We keep losing customers who have room for eight on a weekday but want twelve at Christmas. I'd like a wooden extending dining table for them, with a length in between as well. Closed, it has to stay within 2,500 x 1,050 mm. Give everyone at least 550 mm of edge. Their chairs have 450 mm seats, so put the top at 730 to 780 mm and leave at least 580 mm clear underneath. There's usually a lamp over the middle, so the table must stay centred under it. One person should be able to open it from one end with no more than 70 N of pull. Anything they have to lift to change the length should stay under 12 kg, and the whole table under 110 kg.

It lives indoors, through dry winters and damp summers, and gets wine spilt on it. Seams must not catch a glass: 0.5 mm of step at most. People will abuse it. Allow 900 N for someone kneeling anywhere between the legs, and a 250 N shove sideways. At full length someone will lean on the very end with 350 N. It mustn't tip, and that end shouldn't give more than 15 mm.

We'd sell about 500 a year. It's a premium product, so looks and feel come before the last bit of cost, but I don't want tooling that only pays at thousands. The main body has to ship as a flat parcel, 150 mm thick at most, and the buyer should finish the job at home with one ordinary hand tool. How it's made and who makes it is up to you.

---

**What the brief asks of the structure**

Twelve people means five on each side and one at each end, so the top needs about 3 m. Eight means three a side. The hard cases are a 350 N lean on the end at full length, 900 N between the legs, and wood that changes width with the seasons.

**Decisions**

1. **The top parts in the middle, over a frame that stays put.** Two 1,100 mm halves close to 2,200. One or two loose 500 mm leaves give 2,700 or 3,200. The width is 950 and the height 760. The alternative is legs that travel with the halves. The middle would then hang between feet about 3 m apart, and 900 N would put 900 x 3.0 / 4 = 675 N·m through the sliding joint. With a fixed frame that joint only holds down an overhang: 350 N x 0.605 m = 212 N·m about the end apron.

2. **Veneered panels instead of solid boards.** A solid leaf kept in a cupboard 3 % drier than the table would shrink about 950 x 0.0025 x 3 = 7 mm in width and no longer match. So each panel is a 28.8 mm plywood core with solid oak lippings and 0.6 mm oak veneer on both faces, 30 mm in all. Lippings are 35 wide, but 65 at the bowed ends. At 35 there, the core's corners would break through the 95 mm corner radius. The rim is a full 15 mm bullnose.

3. **The weight rides on tape, and the slides only steer.** The halves lie on 1.5 mm PTFE tape on the aprons. Each half has two beech runners, whose T-tongues run in slotted beech guides. The tongues have 0.6 mm play above and at the sides, and 2 mm below, so they don't pick up the weight. Leaning on an open end pulls them up. If the innermost four screws took it all, each would carry 212 / 0.4345 / 4 = 122 N before prying. Each runner has eight 5 mm screws, 22 mm deep in the top.

4. **Rack and pinion keep the top centred.** Independent halves would be simpler, but pulling one end would shift the top off the lamp, and the user would have to walk round to the other end. Here each runner's tail carries a steel rack. A 20-tooth, module 3 pinion on each guide drives the opposite rack the same distance the other way. Dowels across the guides stop each half at 525 mm. That leaves 50 mm over two leaves, and pins that stand out 10 mm at three seams need 30.

5. **Every joint edge is the same.** Each has two brass pins, two sleeves, one swing hook and one keeper, placed so that any edge mates with any other. Pins of 8 mm in 8.2 mm sleeves set the faces level. The hook's cam rises 4 in 120, or 1.9°, so friction holds it shut. The latches also matter for safety: a loose 10 kg leaf would tip with about 98 x 325 / 150 = 212 N on its edge at the table's side.

6. **The frame is as deep as the slides need.** Guides, shims and cross rails reach 83.5 mm below the top. Oak aprons 85 x 22 under the tape hide them and leave 643 mm for knees. Three beech cross rails, 70 x 35, carry the guides.

7. **Legs bolt on from inside.** Each oak leg leans 7° along the corner's diagonal, so all four are alike. At 11° the feet would stand 10 mm beyond the closed top's ends, and about 30 beyond its rounded corners, where toes can find them. At 7° they stay about 7 mm inside its outline. Two M8 bolts through a beech corner block draw two upright flats on its head against the apron ends. The block stands 3 mm clear of the leg, so the bolts can be retightened. At 4 N·m a bolt pulls 4 / (0.2 x 0.008) = 2.5 kN. Each apron end then bears 3.5 kN on about 13 x 83 mm, or 3.3 MPa. Spring washers keep some pull as the wood moves.

**Making 500 a year without special tooling**

- Panels: glue up oversize, level core and lippings together, veneer, then rout the outline and nose. Bore in a jig, sand and lacquer. The lippings start as straight strips.
- Aprons, rails and blocks: sawn, planed and jig-bored. The aprons' holes are blind, from inside.
- Legs: one straight section, rounded on the router, with the head cut on an angled fixture.
- Guides and runners: beech, routed with straight and T-slot cutters, then oiled. The slots run right through.
- Racks, pinions and hooks: laser-cut steel, zinc-plated. Stubs, studs and keepers: turned brass.
- Shims: laser-cut plywood. A small anodised aluminium plate goes on the front apron.
- Bought: pins, sleeves, disc springs, inserts, bolts, screws, washers, dowels, tape and felt pads.

**Order of assembly**

1. Build the panels; fit pins, sleeves and latch pegs.
2. Dowel, glue and screw the corner blocks to the end aprons. Close the frame with the cross rails and long aprons.
3. Slide two runners into each guide, glue in the stop dowels, screw on the racks, centre the runners and fit the pinion.
4. Stick the tape on the aprons. Screw the slides to the rails, choosing shims that leave 0.6 mm of lift.
5. Screw the halves to the runners, fit the latches and try all three lengths.
6. Fit inserts and pads to the legs. The buyer bolts the legs on.

**Check against the brief**

- Closed size: met. The top is 2,200 x 950, and the feet stay under it.
- Places: met. Closed, three share 1,915 mm between the legs, 638 each, and each end place has 560 between its legs. Open, five share 2,975 mm of straight edge, 595 each, though a leg stands within each outer place.
- In-between length: met at 2,700.
- Height and knee room: met, 760 and 643 mm.
- Centred: met, by the gearing.
- Pull of 70 N: to be tested. Sliding about 48 kg at a friction of 0.1 takes 47 N; with the gears I expect about 55.
- Lifted mass: a leaf is 0.01425 m³ x 680 = 9.7 kg, about 10 with fittings. Met on paper.
- Total mass: the panels come to 62 kg and the table to an estimated 93. To be weighed.
- Seam step: to be tested. Pin play and glue gaps use 0.2 mm and leave 0.3 for boring errors.
- 900 N: met on paper for strength inside the aprons, but not shown at the rim. All of it on one apron at mid-span gives about 18 MPa at the dowel holes, against some 90 for clear oak; a leaf sees 3.8 MPa if only half its width works, against 20 or more for plywood. On a leaf's rim it leaves 900 x 0.15 - 98 x 0.325 = 103 N·m for pins, latches and runners to hold down, and loads the apron with more than 900 N. Both must be worked out before release. Friction on a leg's two pressed flats holds about 2 x 3.5 x 0.3 = 2.1 kN while the bolts are tight.
- 350 N at the end: no tipping, with 193 N·m against 956 from the table's weight. The give is estimated at about 5 mm, to be tested.
- 250 N shove: about 42 N·m a leg, against 2,500 x 0.71 x (0.016 + 0.054) = 124 N·m before a flat lifts off its apron. Loosening over years is to be tested.
- Spills and seasons: both faces are lacquered and the veneers balanced. To be tested.
- Parcel: met, 116.5 mm bare, which leaves 33.5 of the 150 for packing. One 6 mm hex key fits all the leg bolts.
- Cost: not costed. Making our own slides and latches is the main risk.

**Trade-offs I accept**

- At 3,200 the outer side places have about 560 mm between leg and table end at seat height. At 2,700 the outer side chairs face a leg.
- One apron alone would sag about 11 mm under 900 N; the top and rails share some of that.
- There is no stretcher, so the leg joints take all the racking.
- Without leaves and legs the body still weighs about 93 - 20 - 6 = 67 kg, so turning it over to bolt the legs on takes two people.
- The 1 mm eased edges leave a 2 mm wide V at each seam.
- The frame is too shallow to store the leaves.

design.py (build123d, millimetres) builds the pieces and their assembly, and ends with product, the parts list, where each made piece names the folder of its shop programs. Its other words: bodies: what moves as one, the first standing still; joins: how the copies of a body hold; joints: a tree, each at 0 in the pose drawn; stops: copies that meet at the end of a range; couples: gears, screws, belts and cables; order: each copy with the way it comes from, and how far; show: about six seconds of the product at work; carries: the load of its use; yearly: how many are made in a year; spec: the ratings, loads, sizes and flows of such a product.

FILE: design.py
"""Extendable oak dining table: two geared top halves and two loose leaves on a frame with splayed legs."""
from functools import cache
from math import acos, asin, atan2, cos, degrees, hypot, pi, radians, sin, tan

from build123d import *


# Top
WIDTH, HEIGHT, TOP_T = 950, 760, 30
HALF_L, LEAF_L = 1100, 500
CORNER_R, END_R = 95, 4200
# A panel is a plywood core with oversize oak lippings glued round it; it is levelled, veneered over on both faces, and then shaped as one
VENEER_T, LIP_W, END_LIP_W = 0.6, 35, 65
ARRIS = 1  # the chamfer along each seam
UNDERSIDE, NOSE_R = HEIGHT - TOP_T, TOP_T / 2
CORE_Y, CORE_END = WIDTH / 2 - LIP_W, HALF_L - END_LIP_W
BACKING, MIDDLE, FACE = (None, VENEER_T), (VENEER_T, TOP_T - VENEER_T), (TOP_T - VENEER_T, None)  # bounds of a panel's layers
CORNER_Y = WIDTH / 2 - CORNER_R
END_ANGLE = degrees(asin(CORNER_Y / (END_R - CORNER_R)))  # half of what the bowed end spans
CORNER_X = HALF_L - END_R + (END_R - CORNER_R) * cos(radians(END_ANGLE))

# Fittings of a joint edge
PIN_D, PIN_OUT, PIN_PITCH, SLEEVE_D, SLEEVE_BORE, SOCKET_L, GLUE_GAP = 8, 10, 260, 10, 8.2, 14, 0.1
LATCH_Y, LATCH_SPAN, LATCH_OPEN = 405, 40, 120
HOOK_T, HOOK_W, HOOK_BORE, HOOK_FILLET, HUB_R = 3, 14, 10, 4, 12
CAM_OFFSET, CAM_START, CAM_SWEEP = 4, -36, 84  # a self-locking cam behind a round lead-in: it draws 2.4 mm, with 1.7 more in hand
HANDLE_L, HANDLE_ANGLE, TAB_Y, TAB_H, TAB_R = 42, 110, 12, 16, 3  # the handle ends in a turned-down thumb tab
LATCH_STOP_D, LATCH_STOP_L, LATCH_STOP_OUT, LATCH_STOP_X = 6, 25, 6, 20  # the peg that the open handle rests against
DISC_D, DISC_BORE, DISC_T, DISC_FREE, DISC_H = 20, 10.2, 0.5, 1.15, 0.8  # disc spring DIN 2093 C 20, which pushes with 220 N at DISC_H
STUD_D, STUD_L = 9.7, HOOK_T + DISC_H
KEEPER_D, KEEPER_L = 12, 5.5  # the hook passes under its head with over 1 mm on each side

# Frame
LONG_APRON, APRON_H, APRON_R = 1915, 85, 2
END_APRON, APRON_T = 560, 22
GLIDE_W, GLIDE_T, GLIDE_INSET = 16, 1.5, 5  # PTFE tape that the top slides on
RAIL_X, RAIL_W, RAIL_T, RAIL_PITCH = (610, 0, -610), 70, 35, 40
DOWEL_D, DOWEL_L, DOWEL_IN_APRON = 10, 40, 14
TAG_L, TAG_H, TAG_T, TAG_X, TAG_Z = 26, 9, 1, -925, 13
APRON_Z = UNDERSIDE - GLIDE_T - APRON_H

# Leg and corner, measured from the leg's axis at the aprons' lower edge, where their inner faces would meet
LEG_R, LEG_FLAT, LEAN = 38, 12, 7  # the leg leans along the corner's diagonal
HEAD_FLAT = 26  # the flats that the aprons' ends bear on
DRAW_GAP = 3  # the corner block stands clear of the leg, so that the bolts draw those flats onto the aprons
PAD_D, PAD_T, PAD_SET = 36, 2, 12
BLOCK_T, BLOCK_H, BLOCK_SCREW, BLOCK_SEAT, BLOCK_BORE, BLOCK_DOWEL = 52, 80, 66, 22, 12, 56
BOLT_D, BOLT_L, BOLT_HOLE, WASHER_T = 8, 80, 9, 2  # M8, tightened to 4 N m
BOLT_Z, SCREW_Z, DOWEL_Z = (16, 54), (16, 69), (32, 53)  # heights of the leg bolts, and of the block's screws and dowels
INSERT_D, INSERT_L, INSERT_LEAD, INSERT_SOCKET = 13, 25, 4, 5  # long flush M8 insert for wood
INSERT_PILOT, INSERT_DEPTH = 11, 27  # its pilot, which leaves the thread 1 mm of bite
LEG_X, LEG_Y = LONG_APRON / 2 + HEAD_FLAT, END_APRON / 2 + HEAD_FLAT
LEG_DROP = APRON_Z - PAD_T
BLOCK_NOSE = LEG_FLAT + DRAW_GAP
BLOCK_BACK = BLOCK_NOSE + BLOCK_T
RAIL_L = 2 * LEG_Y

# Slides
GUIDE_Y, GUIDE_L, GUIDE_W, GUIDE_H, GUIDE_DROP = 110, 1940, 50, 36, 11
SLOT_DEPTH, SLOT_H, MOUTH_DEPTH, MOUTH_H = 13, 22, 6, 13
PLAY, PLAY_BELOW = 0.6, 2  # the T-tongue only steers a half and holds it down; the glides carry it
SHIM_T = 1.5  # chosen from 0.5 to 2.5 at each rail, to set the play over the tongues
RUNNER_W, RUNNER_HEAD, RUNNER_TAIL, RUNNER_STEP = 50, 400, 560, 35
RUNNER_SCREW_X, RUNNER_SCREW_Y, RUNNER_SCREW_PITCH = 60, 10, 100  # two rows, 22 deep in the top
SPARE = 25  # travel past the two-leaf length, which frees the pins
GUIDE_Z = UNDERSIDE - GUIDE_DROP
RAIL_Z = GUIDE_Z - GUIDE_H - SHIM_T - RAIL_T / 2
TONGUE_H, NECK_H = SLOT_H - PLAY - PLAY_BELOW, MOUTH_H - PLAY - PLAY_BELOW
RUNNER_H = GUIDE_DROP + (GUIDE_H + SLOT_H) / 2 - PLAY_BELOW
RUNNER_Y = GUIDE_W / 2 + PLAY + RUNNER_W / 2
STOP_X = LEAF_L + SPARE + RUNNER_HEAD + DOWEL_D / 2

# Gearing
MODULE, TEETH, PRESSURE, BACKLASH, GEAR_T = 3, 20, 20, 0.6, 5
RACK_TEETH, RACK_LEAD, RACK_BACK = 62, 3, 22  # RACK_LEAD teeth lie under the rack's own half
RACK_DROP, RELIEF_W, RELIEF_H = 9, 10, 3  # the rack runs 2 above the guide and 2 outside it; under its teeth the runner is relieved for the pinion
RACK_SCREW_X, RACK_SCREW_Y, RACK_SCREW_PITCH = -15, 14, 170
PINION_BORE, STUB_D, STUB_L = 14, 13.7, 5.5
HEAD_D, HEAD_T, THRUST_T = 20, 2, 1.2  # heads of stubs, studs and keepers; the washers that pinions and hooks turn on
PITCH_R, PITCH, DEDENDUM = MODULE * TEETH / 2, MODULE * pi, 1.25 * MODULE

# Holes for wood screws, by the screw's diameter
PILOT, CLEAR, SINK = {4: 2.8, 5: 3.5}, {4: 4.5, 5: 5.5}, {4: 8, 5: 10}
PILOT_DEPTH, APRON_PILOT_DEPTH, GUIDE_PILOT_DEPTH, STUB_PILOT_DEPTH = 24, 18, 26, 32

# Places on the pieces; the z axis of a hole's place points out of the wood
BOTH_WAYS = [Rot(Z=0), Rot(Z=180)]
BELOW, INWARD, SIDEWAYS = Rot(X=180), Rot(Y=-90), Rot(X=90)
ON_FLOOR = (Align.CENTER, Align.CENTER, Align.MIN)
HANGING = (Align.CENTER, Align.CENTER, Align.MAX)
HANDLE = Rot(Z=HANDLE_ANGLE)

# A joint edge lies on x = 0; turned half round, it mates with itself
PINS = [Pos(0, k * PIN_PITCH, TOP_T / 2) * INWARD for k in (-0.5, 1.5)]
SLEEVES = [Pos(0, k * PIN_PITCH, TOP_T / 2) * INWARD for k in (0.5, -1.5)]
LATCH_PILOTS = [Pos(LATCH_SPAN / 2, side * LATCH_Y) * Rot(Y=180) for side in (-1, 1)]
PIVOT, KEEPER = LATCH_PILOTS
LATCH_STOP = PIVOT * Rot(Z=LATCH_OPEN) * HANDLE * Pos(LATCH_STOP_X, (HOOK_W + LATCH_STOP_D) / 2)
LEAF_EDGES = [turn * Pos(-LEAF_L / 2, 0) for turn in BOTH_WAYS]

RUNNERS = [Pos(0, side * GUIDE_Y + RUNNER_Y) for side in (-1, 1)]
RUNNER_PILOTS = [Pos(RUNNER_SCREW_X + k * RUNNER_SCREW_PITCH, side * RUNNER_SCREW_Y) * BELOW for k in range(4) for side in (-1, 1)]
RUNNER_SCREWS = [Pos(Z=-RUNNER_H) * place for place in RUNNER_PILOTS]
RACK = Pos(0, PITCH_R - RUNNER_Y, -RACK_DROP)
RACK_PILOTS = [Pos(RACK_SCREW_X - k * RACK_SCREW_PITCH, RACK_SCREW_Y) for k in range(4)]
RACK_SCREWS = [Pos(Z=GEAR_T) * place for place in RACK_PILOTS]
STOPS = [Pos(side * STOP_X, 0, -GUIDE_H / 2) * SIDEWAYS for side in (1, -1)]
SHIM_HOLES = [Pos(k * RAIL_PITCH / 2, 0) for k in (-1, 1)]
GUIDE_PILOTS = [Pos(x, 0, -GUIDE_H) * hole * BELOW for x in RAIL_X for hole in SHIM_HOLES]
RAIL_SCREWS = [Pos(0, side * GUIDE_Y, -RAIL_T / 2) * hole * BELOW for side in (-1, 1) for hole in SHIM_HOLES]
RAIL_ENDS = [turn * Pos(k * RAIL_PITCH / 2, -RAIL_L / 2) * SIDEWAYS for turn in BOTH_WAYS for k in (-1, 1)]
APRON_DOWELS = [Pos(x + k * RAIL_PITCH / 2, 0, RAIL_Z - APRON_Z) * SIDEWAYS for x in RAIL_X for k in (-1, 1)]

# A corner's x axis points outward along its diagonal
UPRIGHT = Rot(Y=LEAN)  # the corner's axes as the leg sees them
INSERTS = [Pos(-LEG_FLAT, 0, z) * INWARD for z in BOLT_Z]
BOLTS = [Pos(-BLOCK_BACK, 0, z) * INWARD for z in BOLT_Z]
BLOCK_SCREWS = [Rot(Z=45 * side) * Pos(-BLOCK_SEAT, side * BLOCK_SCREW, z) * INWARD for side in (-1, 1) for z in SCREW_Z]
BLOCK_BORES = [place * Pos(Z=0.3 * (BLOCK_BORE - SINK[5])) for place in BLOCK_SCREWS]
BLOCK_DOWELS = [Rot(Z=45 * side) * Pos(0, side * BLOCK_DOWEL, z) * Rot(Y=90) for side in (-1, 1) for z in DOWEL_Z]


def apron_ends(length, distance, heights):
    """Places on an apron's inner face, so far from each corner."""
    return [Pos(side * (length / 2 + HEAD_FLAT - distance), 0, z) * SIDEWAYS for side in (-1, 1) for z in heights]


def holes(places, d, depth=None):
    with Locations(*places):
        Hole(d / 2, depth)


def screw_holes(places, d):
    with Locations(*places):
        CounterSinkHole(CLEAR[d] / 2, SINK[d] / 2, counter_sink_angle=90)


def sockets(edges):
    """The holes in the joint edges of a panel, as (places, diameter, depth)."""
    kinds = (PINS, PIN_D + GLUE_GAP, SOCKET_L), (SLEEVES, SLEEVE_D + GLUE_GAP, SOCKET_L)
    return [([edge * place for edge in edges for place in places], d, depth) for places, d, depth in kinds]


def latch_holes(edges):
    kinds = (LATCH_PILOTS, PILOT[4], PILOT_DEPTH), ([LATCH_STOP], LATCH_STOP_D, LATCH_STOP_L - LATCH_STOP_OUT + 1)
    return [([edge * place for edge in edges for place in places], d, depth) for places, d, depth in kinds]


def runner_holes():
    return [([runner * place for runner in RUNNERS for place in RUNNER_PILOTS], PILOT[5], PILOT_DEPTH)]


def panel(plan, edges, more_holes=()):
    """A panel as it is shaped: a full bullnose on the rim, and eased joint edges."""
    middle = Plane.XY.offset(TOP_T / 2)
    with BuildPart() as shaped:
        extrude(plan, TOP_T)
        fillet(shaped.edges().group_by(Axis.Z)[-1].filter_by(Axis.Y, reverse=True), NOSE_R)
        with Locations(*[edge * Pos(Z=TOP_T) * Rot(Y=45) for edge in edges]):
            Box(hypot(ARRIS, ARRIS), WIDTH, hypot(ARRIS, ARRIS), mode=Mode.SUBTRACT)
        split(bisect_by=middle)
        mirror(about=middle)
        for places, d, depth in (*sockets(edges), *latch_holes(edges), *more_holes):
            holes(places, d, depth)
    return shaped.part


@cache
def half_panel():
    end = Vector(HALF_L - END_R, 0) + Vector(END_R, 0).rotate(Axis.Z, END_ANGLE)
    with BuildSketch() as plan:
        with BuildLine():
            side = Polyline((0, 0), (0, WIDTH / 2), (CORNER_X, WIDTH / 2))
            RadiusArc(side @ 1, end, CORNER_R)
            RadiusArc(end, (HALF_L, 0), END_R)
            mirror(about=Plane.XZ)
        make_face()
    return panel(plan.sketch, [Pos()], runner_holes())


@cache
def leaf_panel():
    return panel(Rectangle(LEAF_L, WIDTH), LEAF_EDGES)


def member(shaped, z, x=(), y=()):
    """What the shaped panel keeps of the board, strip or sheet that lies between these bounds."""
    with BuildPart() as piece:
        add(shaped)
        for plane, bounds in ((Plane.XY, z), (Plane.YZ, x), (Plane.ZX, y)):
            for at, keep in zip(bounds, (Keep.TOP, Keep.BOTTOM)):
                if at is not None:
                    split(bisect_by=plane.offset(at), keep=keep)
    return piece.part


def make_half_core():
    return member(half_panel(), MIDDLE, (LIP_W, CORE_END), (-CORE_Y, CORE_Y))


def make_joint_lipping():
    return member(half_panel(), MIDDLE, (None, LIP_W), (-CORE_Y, CORE_Y))


def make_side_lipping():
    return member(half_panel(), MIDDLE, (None, CORE_END), (CORE_Y, None))


def make_end_lipping():
    return member(half_panel(), MIDDLE, (CORE_END, None))


def make_half_veneer():
    return member(half_panel(), FACE)


def make_half_backing():
    return member(half_panel(), BACKING)


def make_leaf_core():
    return member(leaf_panel(), MIDDLE, (LIP_W - LEAF_L / 2, LEAF_L / 2 - LIP_W), (-CORE_Y, CORE_Y))


def make_leaf_lipping():
    return member(leaf_panel(), MIDDLE, y=(CORE_Y, None))


def make_leaf_veneer():
    return member(leaf_panel(), FACE)


def make_leaf_backing():
    return member(leaf_panel(), BACKING)


def make_leg():
    with BuildPart() as leg:
        with BuildSketch():  # half round outside; a flat face and two flanks inside
            with BuildLine():
                inside = Polyline((0, LEG_R), (-LEG_FLAT, LEG_R - LEG_FLAT), (-LEG_FLAT, LEG_FLAT - LEG_R), (0, -LEG_R))
                ThreePointArc(inside @ 1, (LEG_R, 0), inside @ 0)
            make_face()
        extrude(amount=HEIGHT, both=True)
        split(bisect_by=Plane(UPRIGHT).offset(-LEG_DROP))
        split(bisect_by=Plane(UPRIGHT).offset(APRON_H), keep=Keep.BOTTOM)
        for angle, distance in ((0, LEG_FLAT), (45, HEAD_FLAT), (-45, HEAD_FLAT)):  # upright flats of the head
            split(bisect_by=Plane(UPRIGHT * Rot(Z=angle) * INWARD).offset(distance), keep=Keep.BOTTOM)
        holes([UPRIGHT * place for place in INSERTS], INSERT_PILOT, INSERT_DEPTH)
    return leg.part


def apron(length, dowels=()):
    """Its inner face lies on y = 0."""
    with BuildPart() as board:
        Box(length, APRON_T, APRON_H, align=(Align.CENTER, Align.MIN, Align.MIN))
        fillet(board.edges().filter_by(Axis.X), APRON_R)
        holes(apron_ends(length, BLOCK_SCREW, SCREW_Z), PILOT[5], APRON_PILOT_DEPTH)
        holes([*apron_ends(length, BLOCK_DOWEL, DOWEL_Z), *dowels], DOWEL_D, DOWEL_IN_APRON + 1)
    return board.part


def make_long_apron():
    return apron(LONG_APRON, APRON_DOWELS)


def make_end_apron():
    return apron(END_APRON)


def make_corner_block():
    near, far = BLOCK_NOSE, BLOCK_BACK
    with BuildPart() as block:
        with BuildSketch(Plane.XY.offset(APRON_H / 2)):  # its mitres lie on the aprons, where dowels take the pull of the bolts
            Polygon((-near, near), (-far, far), (-far, -far), (-near, -near), align=None)
        extrude(amount=BLOCK_H / 2, both=True)
        holes(BOLTS, BOLT_HOLE)
        holes(BLOCK_DOWELS, DOWEL_D, DOWEL_L - DOWEL_IN_APRON + 1)
        with Locations(*BLOCK_BORES):  # counterbores, with the drill's point
            CounterSinkHole(CLEAR[5] / 2, BLOCK_BORE / 2, counter_sink_angle=118)
        screw_holes(BLOCK_SCREWS, 5)
    return block.part


def make_cross_rail():
    with BuildPart() as rail:
        Box(RAIL_W, RAIL_L, RAIL_T)
        fillet(rail.edges().filter_by(Axis.Y), APRON_R)
        holes(RAIL_ENDS, DOWEL_D, DOWEL_L - DOWEL_IN_APRON + 1)
        screw_holes(RAIL_SCREWS, 5)
    return rail.part


def make_guide_shim():
    with BuildPart() as shim:
        Box(RAIL_W, GUIDE_W, SHIM_T, align=ON_FLOOR)
        holes(SHIM_HOLES, CLEAR[5])
    return shim.part


def make_guide():
    with BuildPart() as guide:
        with BuildSketch(Plane.YZ):
            with Locations((0, -GUIDE_H / 2)):
                Rectangle(GUIDE_W, GUIDE_H)
                with GridLocations(GUIDE_W - MOUTH_DEPTH, 0, 2, 1):  # a T-slot in each side
                    Rectangle(MOUTH_DEPTH, MOUTH_H, mode=Mode.SUBTRACT)
                with GridLocations(GUIDE_W - MOUTH_DEPTH - SLOT_DEPTH, 0, 2, 1):
                    Rectangle(SLOT_DEPTH - MOUTH_DEPTH, SLOT_H, mode=Mode.SUBTRACT)
        extrude(amount=GUIDE_L / 2, both=True)
        holes(STOPS, DOWEL_D)
        holes(GUIDE_PILOTS, PILOT[5], GUIDE_PILOT_DEPTH)
        holes([Pos()], PILOT[5], STUB_PILOT_DEPTH)
    return guide.part


def make_runner():
    """Its top lies on z = 0, and the joint edge of its half on x = 0."""
    neck, middle = MOUTH_DEPTH + 2 * PLAY, TONGUE_H / 2 - RUNNER_H
    with BuildPart() as runner:
        with BuildSketch(Plane.YZ.offset(-RUNNER_TAIL)):
            Rectangle(RUNNER_W, RUNNER_H, align=(Align.CENTER, Align.MAX))
            with Locations((-RUNNER_W / 2, middle)):  # T-tongue
                Rectangle(neck, NECK_H, align=(Align.MAX, Align.CENTER))
            with Locations((-RUNNER_W / 2 - neck, middle)):
                Rectangle(SLOT_DEPTH - neck, TONGUE_H, align=(Align.MAX, Align.CENTER))
        extrude(amount=RUNNER_TAIL + RUNNER_HEAD)
        with Locations((RUNNER_STEP, 0)):  # the tail is stepped down for the rack
            Box(RUNNER_TAIL + RUNNER_STEP, RUNNER_W, RACK_DROP, align=(Align.MAX, Align.CENTER, Align.MAX), mode=Mode.SUBTRACT)
        with BuildSketch(Plane.XY.offset(-RACK_DROP)):  # relief for the pinion's teeth
            SlotCenterPoint((-RUNNER_TAIL, -RUNNER_W / 2), (RUNNER_STEP - RELIEF_W, -RUNNER_W / 2), 2 * RELIEF_W)
        extrude(amount=-RELIEF_H, mode=Mode.SUBTRACT)
        screw_holes(RUNNER_SCREWS, 5)
        holes([RACK * place for place in RACK_PILOTS], PILOT[4], PILOT_DEPTH)
    return runner.part


def rack_tooth():
    """One pitch of the rack, from the middle of a gap to the next; the pitch line is y = 0."""
    half, slope = PITCH / 4 - BACKLASH / 4, tan(radians(PRESSURE))
    flank = [(PITCH / 2 - half - y * slope, y) for y in (DEDENDUM, -MODULE)]
    return [(0, DEDENDUM), *flank, *[(PITCH - x, y) for x, y in flank[::-1]], (PITCH, DEDENDUM)]


def make_rack():
    first, last = RACK_LEAD - RACK_TEETH, RACK_LEAD
    teeth = [(k * PITCH + x, y) for k in range(first, last) for x, y in rack_tooth()[1:-1]]
    with BuildPart() as rack:
        with BuildSketch():
            Polygon((first * PITCH, RACK_BACK), (first * PITCH, DEDENDUM), *teeth, (last * PITCH, DEDENDUM), (last * PITCH, RACK_BACK), align=None)
        extrude(amount=GEAR_T)
        screw_holes(RACK_SCREWS, 4)
    return rack.part


def make_pinion():
    base, root, tip = PITCH_R * cos(radians(PRESSURE)), PITCH_R - DEDENDUM, PITCH_R + MODULE

    def involute(r):
        pressure = acos(min(base / r, 1))
        return tan(pressure) - pressure

    def flank(r):
        angle = (PITCH - BACKLASH) / 4 / PITCH_R + involute(PITCH_R) - involute(r)
        return r * sin(angle), r * cos(angle)

    with BuildSketch() as tooth:
        with BuildLine():
            Line((0, 0), flank(base))
            ThreePointArc(flank(base), flank(PITCH_R), flank(tip))
            RadiusArc(flank(tip), (0, tip), -tip)
            mirror(about=Plane.YZ)
        make_face()
    with BuildPart() as pinion:
        with BuildSketch():
            Circle(root)
            with PolarLocations(0, TEETH):
                add(tooth.sketch)
        extrude(amount=GEAR_T)
        Hole(PINION_BORE / 2)
    return pinion.part


def headed_bush(d, length, screw_d):
    with BuildPart() as bush:
        Cylinder(d / 2, length, align=ON_FLOOR)
        with Locations((0, 0, length)):
            Cylinder(HEAD_D / 2, HEAD_T, align=ON_FLOOR)
        screw_holes([Pos(Z=length + HEAD_T)], screw_d)
    return bush.part


def make_pinion_stub():
    return headed_bush(STUB_D, STUB_L, 5)


def make_latch_stud():
    return headed_bush(STUD_D, STUD_L, 4)


def make_latch_keeper():
    return headed_bush(KEEPER_D, KEEPER_L, 4)


def hook_plate(ear):
    """The hook in the flat, with an ear that reaches so far to the side of its handle."""
    with BuildLine():
        cam = CenterArc((0, -CAM_OFFSET), hypot(LATCH_SPAN, CAM_OFFSET) + (KEEPER_D + HOOK_W) / 2, CAM_START, CAM_SWEEP)
    with BuildSketch() as plate:
        Circle(HUB_R)
        SlotArc(cam, HOOK_W)
        SlotCenterPoint(cam @ 1 / 2, cam @ 1, HOOK_W)  # arm
        fillet(plate.vertices().sort_by_distance((LATCH_SPAN, HOOK_W, 0))[0], HOOK_FILLET)
        with Locations(HANDLE * Pos(HANDLE_L / 2, 0)):
            SlotCenterToCenter(HANDLE_L, HOOK_W)
        with Locations(HANDLE * Pos(HANDLE_L, ear / 2)):
            Rectangle(HOOK_W, ear)
        fillet(plate.vertices().sort_by_distance((0, 0, 0))[:4], HOOK_FILLET)  # the inside corners at hub and ear
    return plate.sketch


def make_latch_hook():
    """Drawn shut: it turns about z, and its cam bears on the far side of a keeper on the x axis."""
    knee = HANDLE * Pos(HANDLE_L, TAB_Y, HOOK_T + TAB_R)
    with BuildPart() as hook:
        extrude(hook_plate(TAB_Y), HOOK_T)
        with BuildSketch(Plane(knee * Rot(Y=90))):  # the tab and its bend
            Circle(TAB_R + HOOK_T)
            Circle(TAB_R, mode=Mode.SUBTRACT)
            Rectangle(TAB_H, TAB_H, align=Align.MIN, mode=Mode.INTERSECT)
            with Locations((0, TAB_R)):
                Rectangle(TAB_H - TAB_R - HOOK_T, HOOK_T, align=(Align.MAX, Align.MIN))
        extrude(amount=HOOK_W / 2, both=True)
        fillet(hook.edges().group_by(Axis.Z)[-1].sort_by(SortBy.LENGTH)[:2], TAB_R)
        Hole(HOOK_BORE / 2)
    return hook.part


def make_tag():  # a blank plate on the front apron
    with BuildPart() as tag:
        with BuildSketch():
            RectangleRounded(TAG_L, TAG_H, 1)
        extrude(amount=TAG_T)
    return tag.part

# Bought parts
def make_pin():
    with BuildPart() as pin:
        with Locations((0, 0, -SOCKET_L)):
            Cylinder(PIN_D / 2, SOCKET_L + PIN_OUT, align=ON_FLOOR)
        fillet(pin.edges().sort_by(Axis.Z)[-1], 3.5)  # bullet nose
    return pin.part


def make_sleeve():
    with BuildPart() as sleeve:
        Cylinder(SLEEVE_D / 2, SOCKET_L, align=HANGING)
        Hole(SLEEVE_BORE / 2)
    return sleeve.part


def make_insert():  # its wood thread is drawn plain, at the major diameter
    with BuildPart() as insert:
        Cylinder(INSERT_D / 2, INSERT_L, align=HANGING)
        Hole(BOLT_D / 2)
        with BuildSketch():
            RegularPolygon(BOLT_D / 2 + 0.1, 6, major_radius=False)
        extrude(amount=-INSERT_SOCKET, mode=Mode.SUBTRACT)
    return insert.part


def make_leg_bolt():
    with BuildPart() as bolt:
        Cylinder(6.5, BOLT_D, align=ON_FLOOR)
        Cylinder(BOLT_D / 2, BOLT_L, align=HANGING)
        with BuildSketch(Plane.XY.offset(BOLT_D)):
            RegularPolygon(3, 6, major_radius=False)
        extrude(amount=-BOLT_D / 2, mode=Mode.SUBTRACT)
    return bolt.part


def make_washer(bore, d, t):  # a spring washer is drawn pressed flat and without its split
    with BuildPart() as washer:
        Cylinder(d / 2, t, align=ON_FLOOR)
        Hole(bore / 2)
    return washer.part


def make_disc_spring():  # drawn free: the stud's head presses it down to DISC_H
    with BuildPart() as disc:
        with BuildSketch(Plane.XZ):
            Polygon((DISC_D / 2, 0), (DISC_D / 2, DISC_T), (DISC_BORE / 2, DISC_FREE), (DISC_BORE / 2, DISC_FREE - DISC_T), align=None)
        revolve(axis=Axis.Z)
    return disc.part


def make_screw(d, length):
    with BuildPart() as screw:
        with BuildSketch(Plane.XZ):
            Polygon((0, -length), (d / 2, 1.2 * d - length), (d / 2, -d / 2), (d, 0), (0, 0), align=None)
        revolve(axis=Axis.Z)
        with Locations(Rot(Z=0), Rot(Z=90)):  # cross recess
            Box(d, d / 5, 0.4 * d, align=HANGING, mode=Mode.SUBTRACT)
    return screw.part


def make_dowel(d, length):  # glue flutes are left out
    with BuildPart() as dowel:
        Cylinder(d / 2, length)
        chamfer(dowel.edges().filter_by(GeomType.CIRCLE), 1)
    return dowel.part


def make_glide(apron_length):
    with BuildPart() as glide:
        Box(apron_length - 2 * GLIDE_INSET, GLIDE_W, GLIDE_T, align=ON_FLOOR)
    return glide.part


def make_floor_pad():
    with BuildPart() as pad:
        Cylinder(PAD_D / 2, PAD_T, align=HANGING)
    return pad.part


# Places in the table, with both leaves in: first right, then left
HALVES = [turn * Pos(LEAF_L, 0, UNDERSIDE) for turn in BOTH_WAYS]
LEAVES = [turn * Pos(LEAF_L / 2, 0, UNDERSIDE) for turn in BOTH_WAYS]
EDGES = HALVES + [leaf * edge for leaf in LEAVES for edge in LEAF_EDGES]
CORNERS = [Pos(x * LEG_X, y * LEG_Y, APRON_Z) * Rot(Z=degrees(atan2(y, x))) for y in (1, -1) for x in (1, -1)]
LONG_APRONS = [turn * Pos(0, LEG_Y, APRON_Z) for turn in BOTH_WAYS]
END_APRONS = [turn * Rot(Z=-90) * Pos(0, LEG_X, APRON_Z) for turn in BOTH_WAYS]
RAILS = [Pos(x, 0, RAIL_Z) for x in RAIL_X]
GUIDES = [Pos(0, side * GUIDE_Y, GUIDE_Z) for side in (-1, 1)]
SLIDING = [half * runner for half in HALVES for runner in RUNNERS]


def each(piece, places, spots=(Pos(),)):
    return [place * spot * piece for place in places for spot in spots]


if __name__ == "__main__":
    both_sides = [Pos(), Pos(Z=TOP_T) * BELOW]
    on_apron = [Pos(0, APRON_T / 2, APRON_H)]
    latch_screws = [PIVOT * Pos(Z=THRUST_T + STUD_L + HEAD_T), KEEPER * Pos(Z=KEEPER_L + HEAD_T)]
    screw_40, screw_60 = make_screw(5, 40), make_screw(5, 60)
    dowel, dowel_out = make_dowel(DOWEL_D, DOWEL_L), DOWEL_L / 2 - DOWEL_IN_APRON
    assembly = Compound(children=[
        *each(make_long_apron(), LONG_APRONS),  # Long apron
        *each(make_end_apron(), END_APRONS),  # End apron
        *each(make_cross_rail(), RAILS),  # Cross rail
        *each(make_corner_block(), CORNERS),  # Corner block
        *each(make_leg(), CORNERS, [UPRIGHT.inverse()]),  # Leg
        *each(make_guide_shim(), GUIDES, [Pos(x, 0, -GUIDE_H - SHIM_T) for x in RAIL_X]),  # Guide shim
        *each(make_guide(), GUIDES),  # Guide
        *each(make_runner(), SLIDING),  # Runner
        *each(make_rack(), SLIDING, [RACK]),  # Rack
        *each(make_pinion(), GUIDES, [Pos(Z=THRUST_T) * Rot(Z=-degrees(LEAF_L / PITCH_R))]),  # Pinion
        *each(make_pinion_stub(), GUIDES, [Pos(Z=THRUST_T)]),  # Pinion stub
        *each(make_half_core(), HALVES),  # Half core
        *each(make_side_lipping(), HALVES, both_sides),  # Side lipping
        *each(make_end_lipping(), HALVES),  # End lipping
        *each(make_half_veneer(), HALVES),  # Half veneer
        *each(make_half_backing(), HALVES),  # Half backing
        *each(make_leaf_core(), LEAVES),  # Leaf core
        *each(make_leaf_lipping(), LEAVES, BOTH_WAYS),  # Leaf lipping
        *each(make_leaf_veneer(), LEAVES),  # Leaf veneer
        *each(make_leaf_backing(), LEAVES),  # Leaf backing
        *each(make_joint_lipping(), EDGES),  # Joint lipping
        Pos(TAG_X, -RAIL_L / 2 - APRON_T, APRON_Z + TAG_Z) * SIDEWAYS * make_tag(),  # Tag-1
        *each(make_pin(), EDGES, PINS),  # Pin
        *each(make_sleeve(), EDGES, SLEEVES),  # Sleeve
        *each(make_latch_hook(), EDGES, [PIVOT * Pos(Z=THRUST_T)]),  # Latch hook
        *each(make_latch_stud(), EDGES, [PIVOT * Pos(Z=THRUST_T)]),  # Latch stud
        *each(make_latch_keeper(), EDGES, [KEEPER]),  # Latch keeper
        *each(make_washer(4.3, 16, THRUST_T), EDGES, [PIVOT]),  # Latch washer
        *each(make_disc_spring(), EDGES, [PIVOT * Pos(Z=THRUST_T + HOOK_T)]),  # Disc spring
        *each(make_dowel(LATCH_STOP_D, LATCH_STOP_L), EDGES, [LATCH_STOP * Pos(Z=LATCH_STOP_OUT - LATCH_STOP_L / 2)]),  # Latch stop
        *each(make_screw(4, 30), EDGES, latch_screws),  # Latch screw
        *each(make_insert(), CORNERS, INSERTS),  # Insert
        *each(make_washer(8.4, 24, WASHER_T), CORNERS, BOLTS),  # Flat washer
        *each(make_washer(8.1, 14.8, WASHER_T), CORNERS, [place * Pos(Z=WASHER_T) for place in BOLTS]),  # Spring washer
        *each(make_leg_bolt(), CORNERS, [place * Pos(Z=2 * WASHER_T) for place in BOLTS]),  # Leg bolt
        *each(screw_40, CORNERS, BLOCK_SCREWS),  # Block screw
        *each(screw_60, RAILS, RAIL_SCREWS),  # Guide screw
        *each(screw_60, SLIDING, RUNNER_SCREWS),  # Runner screw
        *each(make_screw(4, 25), SLIDING, [RACK * place for place in RACK_SCREWS]),  # Rack screw
        *each(screw_40, GUIDES, [Pos(Z=THRUST_T + STUB_L + HEAD_T)]),  # Stub screw
        *each(make_washer(5.3, 20, THRUST_T), GUIDES),  # Thrust washer
        *each(dowel, LONG_APRONS, [place * Pos(Z=dowel_out) for place in APRON_DOWELS]),  # Rail dowel
        *each(dowel, CORNERS, [place * Pos(Z=-dowel_out) for place in BLOCK_DOWELS]),  # Block dowel
        *each(dowel, GUIDES, STOPS),  # Stop dowel
        *each(make_glide(LONG_APRON), LONG_APRONS, on_apron),  # Long glide
        *each(make_glide(END_APRON), END_APRONS, on_apron),  # End glide
        *each(make_floor_pad(), CORNERS, [Pos(LEG_DROP * tan(radians(LEAN)) + PAD_SET, 0, -LEG_DROP)]),  # Floor pad
    ])


def copies(name, *numbers):
    return [f"{name}-{n}" for n in numbers]


def share(name, k, count):
    """The copies of the k-th place (from 1), where each place has count of them."""
    return copies(name, *range((k - 1) * count + 1, k * count + 1))


def every(name, count):
    return share(name, 1, count)


def way(place, x, y, z):
    """A direction on a place, in the table's axes."""
    return [round(v, 4) for v in (place * Pos(x, y, z)).position - place.position]


def put(names, source, travel=60):
    return {"put": names, "from": source, "travel": travel}


def in_apron(name, apron):
    """The corner blocks' screws or dowels that go into this apron."""
    return [copy for k, other in enumerate(MITRES, 1) if other == apron for copy in share(name, k, 2)]


UP, DOWN = [0, 0, 1], [0, 0, -1]
PANEL_EDGES = {"right half": [1], "left half": [2], "right leaf": [3, 4], "left leaf": [5, 6]}
PANELS = {"right half": ("Half", 1), "left half": ("Half", 2), "right leaf": ("Leaf", 1), "left leaf": ("Leaf", 2)}
MATE = {1: 4, 2: 6, 3: 5, 4: 1, 5: 3, 6: 2}  # the edge that each edge meets with both leaves in
SLIDE_RUNNERS = {1: (1, 4), 2: (2, 3)}  # each guide's runners: the right half's, the left half's
MITRES = ["End apron-1", "Long apron-1", "Long apron-1", "End apron-2", "Long apron-2", "End apron-1", "End apron-2", "Long apron-2"]  # two a corner block
INSIDE = {"Long apron-1": [0, -1, 0], "Long apron-2": [0, 1, 0], "End apron-1": [-1, 0, 0], "End apron-2": [1, 0, 0]}
DOWEL_RAILS = [1, 1, 2, 2, 3, 3, 3, 3, 2, 2, 1, 1]
LIPPINGS = {
    "right half": [("Side lipping-1", [0, 1, 0]), ("Side lipping-2", [0, -1, 0]), ("End lipping-1", [1, 0, 0])],
    "left half": [("Side lipping-3", [0, -1, 0]), ("Side lipping-4", [0, 1, 0]), ("End lipping-2", [-1, 0, 0])],
    "right leaf": [("Leaf lipping-1", [0, 1, 0]), ("Leaf lipping-2", [0, -1, 0])],
    "left leaf": [("Leaf lipping-3", [0, -1, 0]), ("Leaf lipping-4", [0, 1, 0])],
}
bodies, joins, joints, order = {"frame": ["Long apron-1"]}, [], [], []

# Frame: the two ends with their corner blocks first, then the long aprons
for k in (1, 2):
    end = f"End apron-{k}"
    steps = [put(names, INSIDE[end]) for names in (in_apron("Block dowel", end), copies("Corner block", k, k + 2), in_apron("Block screw", end))]
    order += [{"group": f"end {k}", "steps": [{"put": [end]}, *steps]}]
order += [
    {"put": ["Long apron-1"]},
    *[put(names, [0, -1, 0]) for names in (
        share("Rail dowel", 1, 6) + in_apron("Block dowel", "Long apron-1"), every("Cross rail", 3), ["@end 1"], ["@end 2"],
        share("Rail dowel", 2, 6) + in_apron("Block dowel", "Long apron-2"), ["Long apron-2"])],
    *[put(in_apron("Block screw", long), INSIDE[long]) for long in every("Long apron", 2)],
    put(every("Long glide", 2) + every("End glide", 2) + every("Guide shim", 6), UP), put(["Tag-1"], [0, -1, 0]),
]
for k, other in enumerate(MITRES, 1):
    block = f"Corner block-{(k + 1) // 2}"
    joins += [[block, other, "glue"]] + [[copy, wood, "glue"] for copy in share("Block dowel", k, 2) for wood in (block, other)]
joins += [[f"Rail dowel-{k}", other, "glue"] for k, rail in enumerate(DOWEL_RAILS, 1) for other in (f"Cross rail-{rail}", f"Long apron-{(k + 5) // 6}")]
joins += [[f"{kind} glide-{k}", f"{kind} apron-{k}", "glue"] for kind in ("Long", "End") for k in (1, 2)] + [["Tag-1", "Long apron-2", "glue"]]

# Slides
for k, (right, left) in SLIDE_RUNNERS.items():
    joins += [[stop, f"Guide-{k}", "glue"] for stop in share("Stop dowel", k, 2)]
    bodies[f"pinion {k}"] = [f"Pinion-{k}"]
    joints += [{"name": f"pinion {k}", "type": "hinge", "on": "frame", "moves": f"pinion {k}", "at": list(GUIDES[k - 1].position), "axis": DOWN}]
    order += [
        {"group": f"slide {k}", "steps": [
            {"put": [f"Guide-{k}"]}, put([f"Runner-{right}"], [1, 0, 0], 1100), put([f"Runner-{left}"], [-1, 0, 0], 1100),
            put(share("Stop dowel", k, 2), [0, -1, 0]), put(copies("Rack", right, left), UP),
            put(share("Rack screw", right, 4) + share("Rack screw", left, 4), UP),
            *[put([f"{name}-{k}"], UP) for name in ("Thrust washer", "Pinion", "Pinion stub", "Stub screw")]]},
        put([f"@slide {k}"], UP)]
order += [put(every("Guide screw", 12), DOWN)]

# Legs
for k, corner in enumerate(CORNERS, 1):
    inward = way(corner, -1, 0, 0)
    joins += [[f"Floor pad-{k}", f"Leg-{k}", "glue"]]
    order += [
        {"group": f"leg {k}", "steps": [{"put": [f"Leg-{k}"]}, put(share("Insert", k, 2), inward), put([f"Floor pad-{k}"], DOWN)]},
        put([f"@leg {k}"], way(corner, 1, 0, 0)),
        *[put(share(name, k, 2), inward, travel) for name, travel in (("Flat washer", 20), ("Spring washer", 20), ("Leg bolt", BOLT_L))]]

# Top: each panel with its lippings, its veneers and the fittings of its joint edges
for name, edges in PANEL_EDGES.items():
    kind, number = PANELS[name]
    core, veneer, backing = [f"{kind} {layer}-{number}" for layer in ("core", "veneer", "backing")]
    lippings = {f"Joint lipping-{k}": way(EDGES[k - 1], -1, 0, 0) for k in edges} | dict(LIPPINGS[name])
    steps = [{"put": [core]}, *[put([lipping], source) for lipping, source in lippings.items()], put([veneer], UP), put([backing], DOWN)]
    joins += [[lipping, core, "glue"] for lipping in lippings] + [[sheet, wood, "glue"] for sheet in (veneer, backing) for wood in (core, *lippings)]
    first, second, *end = dict(LIPPINGS[name])
    joins += [[side, cross, "glue"] for side in (first, second) for cross in (*copies("Joint lipping", *edges), *end)]
    bodies[name] = [core, *lippings, veneer, backing]
    for k in edges:
        pins, stop, lipping = share("Pin", k, 2) + share("Sleeve", k, 2), f"Latch stop-{k}", f"Joint lipping-{k}"
        steps += [put(pins, lippings[lipping]), put([stop], DOWN)]
        joins += [[copy, lipping, "glue"] for copy in (*pins, stop)]
        bodies[name] += [*pins, stop, *share("Latch screw", k, 2), *[f"{part}-{k}" for part in ("Latch stud", "Latch keeper", "Latch washer", "Disc spring")]]
    order += [{"group": name, "steps": steps}]
for k, half in enumerate(("right half", "left half"), 1):
    bodies[half] += share("Runner", k, 2) + share("Rack", k, 2) + share("Runner screw", k, 16) + share("Rack screw", k, 8)
order += [
    put(["@right half"], UP), put(share("Runner screw", 1, 16), DOWN, 80),
    *[{"put": [f"@{name}"], "path": [[-SPARE, 0, 0], [0, 0, 100]]} for name in ("right leaf", "left leaf", "left half")],
    put(share("Runner screw", 2, 16), DOWN, 80)]

# Latches
for name, edges in PANEL_EDGES.items():
    for k in edges:
        bodies[f"hook {k}"] = [f"Latch hook-{k}"]
        joints += [{
            "name": f"latch {k}", "type": "hinge", "on": name, "moves": f"hook {k}", "at": list((EDGES[k - 1] * PIVOT).position), "axis": DOWN,
            "range": [0, LATCH_OPEN], "holds_by": [f"Disc spring-{k}", f"Latch hook-{k}"]}]
order += [put(every(name, 6), DOWN) for name in ("Latch washer", "Latch hook", "Disc spring", "Latch stud", "Latch keeper")] + [put(every("Latch screw", 12), DOWN)]

# Shortening: unlatch, pull the halves off the pins, part the leaves and lift them out, push the halves shut
UNLATCHED = {f"latch {k}": LATCH_OPEN for k in MATE}
LIFT, PART = 250, PIN_OUT + 2
joints += [
    {"name": "extend", "type": "slide", "on": "frame", "moves": "right half", "at": list(HALVES[0].position), "axis": [1, 0, 0], "range": [-LEAF_L, SPARE], "after": UNLATCHED | {"lift leaves": LIFT}},
    {"name": "left half", "type": "slide", "on": "frame", "moves": "left half", "at": list(HALVES[1].position), "axis": [-1, 0, 0]},
    {"name": "lift leaves", "type": "slide", "on": "frame", "moves": "right leaf", "at": list(LEAVES[0].position), "axis": UP, "range": [0, LIFT], "comes_out": True, "holds_by": "hand", "after": UNLATCHED | {"extend": SPARE}},
    {"name": "part leaves", "type": "slide", "on": "right leaf", "moves": "left leaf", "at": list(LEAVES[1].position), "axis": [-1, 0, 0], "range": [0, PART], "comes_out": True, "after": UNLATCHED | {"extend": SPARE}},
]


def made(name, material, finish):
    return {name: {"folder": name.lower().replace(" ", "_"), "material": material, "finish": finish}}


def bought(name, material, finish, **more):
    return {"bought": name, "material": material, "finish": finish, **more}


product = {
    "name": "Extendable oak dining table",
    "yearly": 500,
    "pieces": {
        **made("Half core", "plywood", "plywood"), **made("Leaf core", "plywood", "plywood"), **made("Guide shim", "plywood", "plywood"),
        **made("Side lipping", "oak", "oak"), **made("End lipping", "oak", "oak"), **made("Leaf lipping", "oak", "oak"), **made("Joint lipping", "oak", "oak"),
        **made("Half veneer", "oak", "oak"), **made("Half backing", "oak", "oak"), **made("Leaf veneer", "oak", "oak"), **made("Leaf backing", "oak", "oak"),
        **made("Leg", "oak", "oak"), **made("Long apron", "oak", "oak"), **made("End apron", "oak", "oak"),
        **made("Corner block", "beech", "beech"), **made("Cross rail", "beech", "beech"), **made("Guide", "beech", "beech"), **made("Runner", "beech", "beech"),
        **made("Rack", "mild steel S235", "zinc steel"), **made("Pinion", "mild steel S235", "zinc steel"), **made("Pinion stub", "brass C360", "brass"),
        **made("Latch hook", "mild steel S235", "zinc steel"), **made("Latch stud", "brass C360", "brass"), **made("Latch keeper", "brass C360", "brass"),
        **made("Tag", "aluminium 5052-H32", "aluminium"),
        "Pin": bought("table leaf alignment pin 8 x 24, brass", "brass", "brass", grams=9),
        "Sleeve": bought("table leaf pin sleeve 8.2 x 10 x 14, brass", "brass", "brass", grams=3),
        "Latch washer": bought("large or penny washer M4, 16 x 1.2, zinc steel", "mild steel", "zinc steel", grams=1.8),
        "Disc spring": bought("disc spring DIN 2093 C, 20 x 10.2 x 0.5, 254 N", "spring steel 51CrV4", "phosphated, dark grey", grams=0.91, flexible=True),
        "Latch stop": bought("wood dowel 6 x 25, beech, fluted", "beech", "beech", grams=0.47),
        "Insert": bought("screw-in insert nut for wood M8 x 25, flush, zinc alloy", "zinc alloy", "zinc", grams=5, threads=[
            {"male": False, "d": BOLT_D, "pitch": 1.25, "from": [0, 0, -INSERT_L], "to": [0, 0, -INSERT_SOCKET]},
            {"male": True, "d": INSERT_D, "pitch": -INSERT_LEAD, "from": [0, 0, 0], "to": [0, 0, -INSERT_L]}]),
        "Flat washer": bought("large or penny washer ISO7093 M8, 24 x 2, zinc steel", "mild steel", "zinc steel", grams=6.2),
        "Spring washer": bought("spring lock washer M8, DIN 127 B, 8.1 x 14.8 x 2", "zinc steel", "zinc steel", grams=1.6),
        "Thrust washer": bought("large or penny washer M5, 20 x 1.2, zinc steel", "mild steel", "zinc steel", grams=2.8),
        "Leg bolt": {"bought": "ISO4762 M8x80"}, "Latch screw": {"bought": "WOOD 4x30"},
        "Block screw": {"bought": "WOOD 5x40"}, "Stub screw": {"bought": "WOOD 5x40"}, "Guide screw": {"bought": "WOOD 5x60"},
        "Runner screw": {"bought": "WOOD 5x60"}, "Rack screw": {"bought": "WOOD 4x25"},
        **dict.fromkeys(("Rail dowel", "Block dowel"), bought("wood dowel 10 x 40, beech, fluted", "beech", "beech", grams=2.1)),
        "Stop dowel": bought("wood dowel 10 x 40, beech, plain", "beech", "beech", grams=2.2),
        "Long glide": bought("PTFE glide tape 16 x 1.5, etched and self-adhesive, 1905 long", "PTFE", "#d9c9a8 plastic", grams=99),
        "End glide": bought("PTFE glide tape 16 x 1.5, etched and self-adhesive, 550 long", "PTFE", "#d9c9a8 plastic", grams=29),
        "Floor pad": bought("self-adhesive felt pad 36 x 2", "felt", "brown felt", grams=0.6),
    },
    "bodies": bodies,
    "joins": joins,
    "joints": joints,
    "couples": [
        *[{"follows": f"pinion {k}", "drive": "extend", "ratio": degrees(1 / PITCH_R), "between": [f"Pinion-{k}", f"Rack-{k}"]} for k in (1, 2)],
        {"follows": "left half", "drive": "pinion 1", "ratio": radians(PITCH_R), "between": ["Rack-4", "Pinion-1"]}],  # pinion 2 drives it too
    "stops": [
        {"joint": "extend", "at": SPARE, "between": ["Runner-1", "Stop dowel-1"]},
        {"joint": "extend", "at": -LEAF_L, "between": ["Joint lipping-1", "Joint lipping-2"]},
        *[{"joint": f"latch {k}", "at": 0, "between": [f"Latch hook-{k}", f"Latch keeper-{mate}"]} for k, mate in MATE.items()],
        *[{"joint": f"latch {k}", "at": LATCH_OPEN, "between": [f"Latch hook-{k}", f"Latch stop-{k}"]} for k in MATE]],
    "order": order,
    "show": [
        {"move": move, "seconds": seconds} for move, seconds in (
            (UNLATCHED, 0.4), ({"extend": SPARE}, 0.4), ({"part leaves": PART}, 0.2), ({"lift leaves": LIFT}, 0.7), ({"extend": -LEAF_L}, 1.6),
            ({"extend": SPARE}, 1.4), ({"lift leaves": 0}, 0.7), ({"part leaves": 0}, 0.2), ({"extend": 0}, 0.4), (dict.fromkeys(UNLATCHED, 0), 0.4))],
    "carries": [{"on": every("Leaf core", 2), "newtons": 1000}],
    "spec": {
        "size": [2 * (HALF_L + LEAF_L), WIDTH, HEIGHT],
        "work": [{"drive": "extend", "by": "arm", "out": "left half", "travel": LEAF_L + SPARE}],
        "loads": [
            {"on": "Half core-1", "newtons": 400, "way": DOWN, "at": [LEAF_L + HALF_L - 50, 0, HEIGHT]},
            {"on": "End apron-1", "newtons": 300, "way": [-1, 0, 0]},
            {"on": "Long apron-2", "newtons": 300, "way": [0, 1, 0]}]},
}
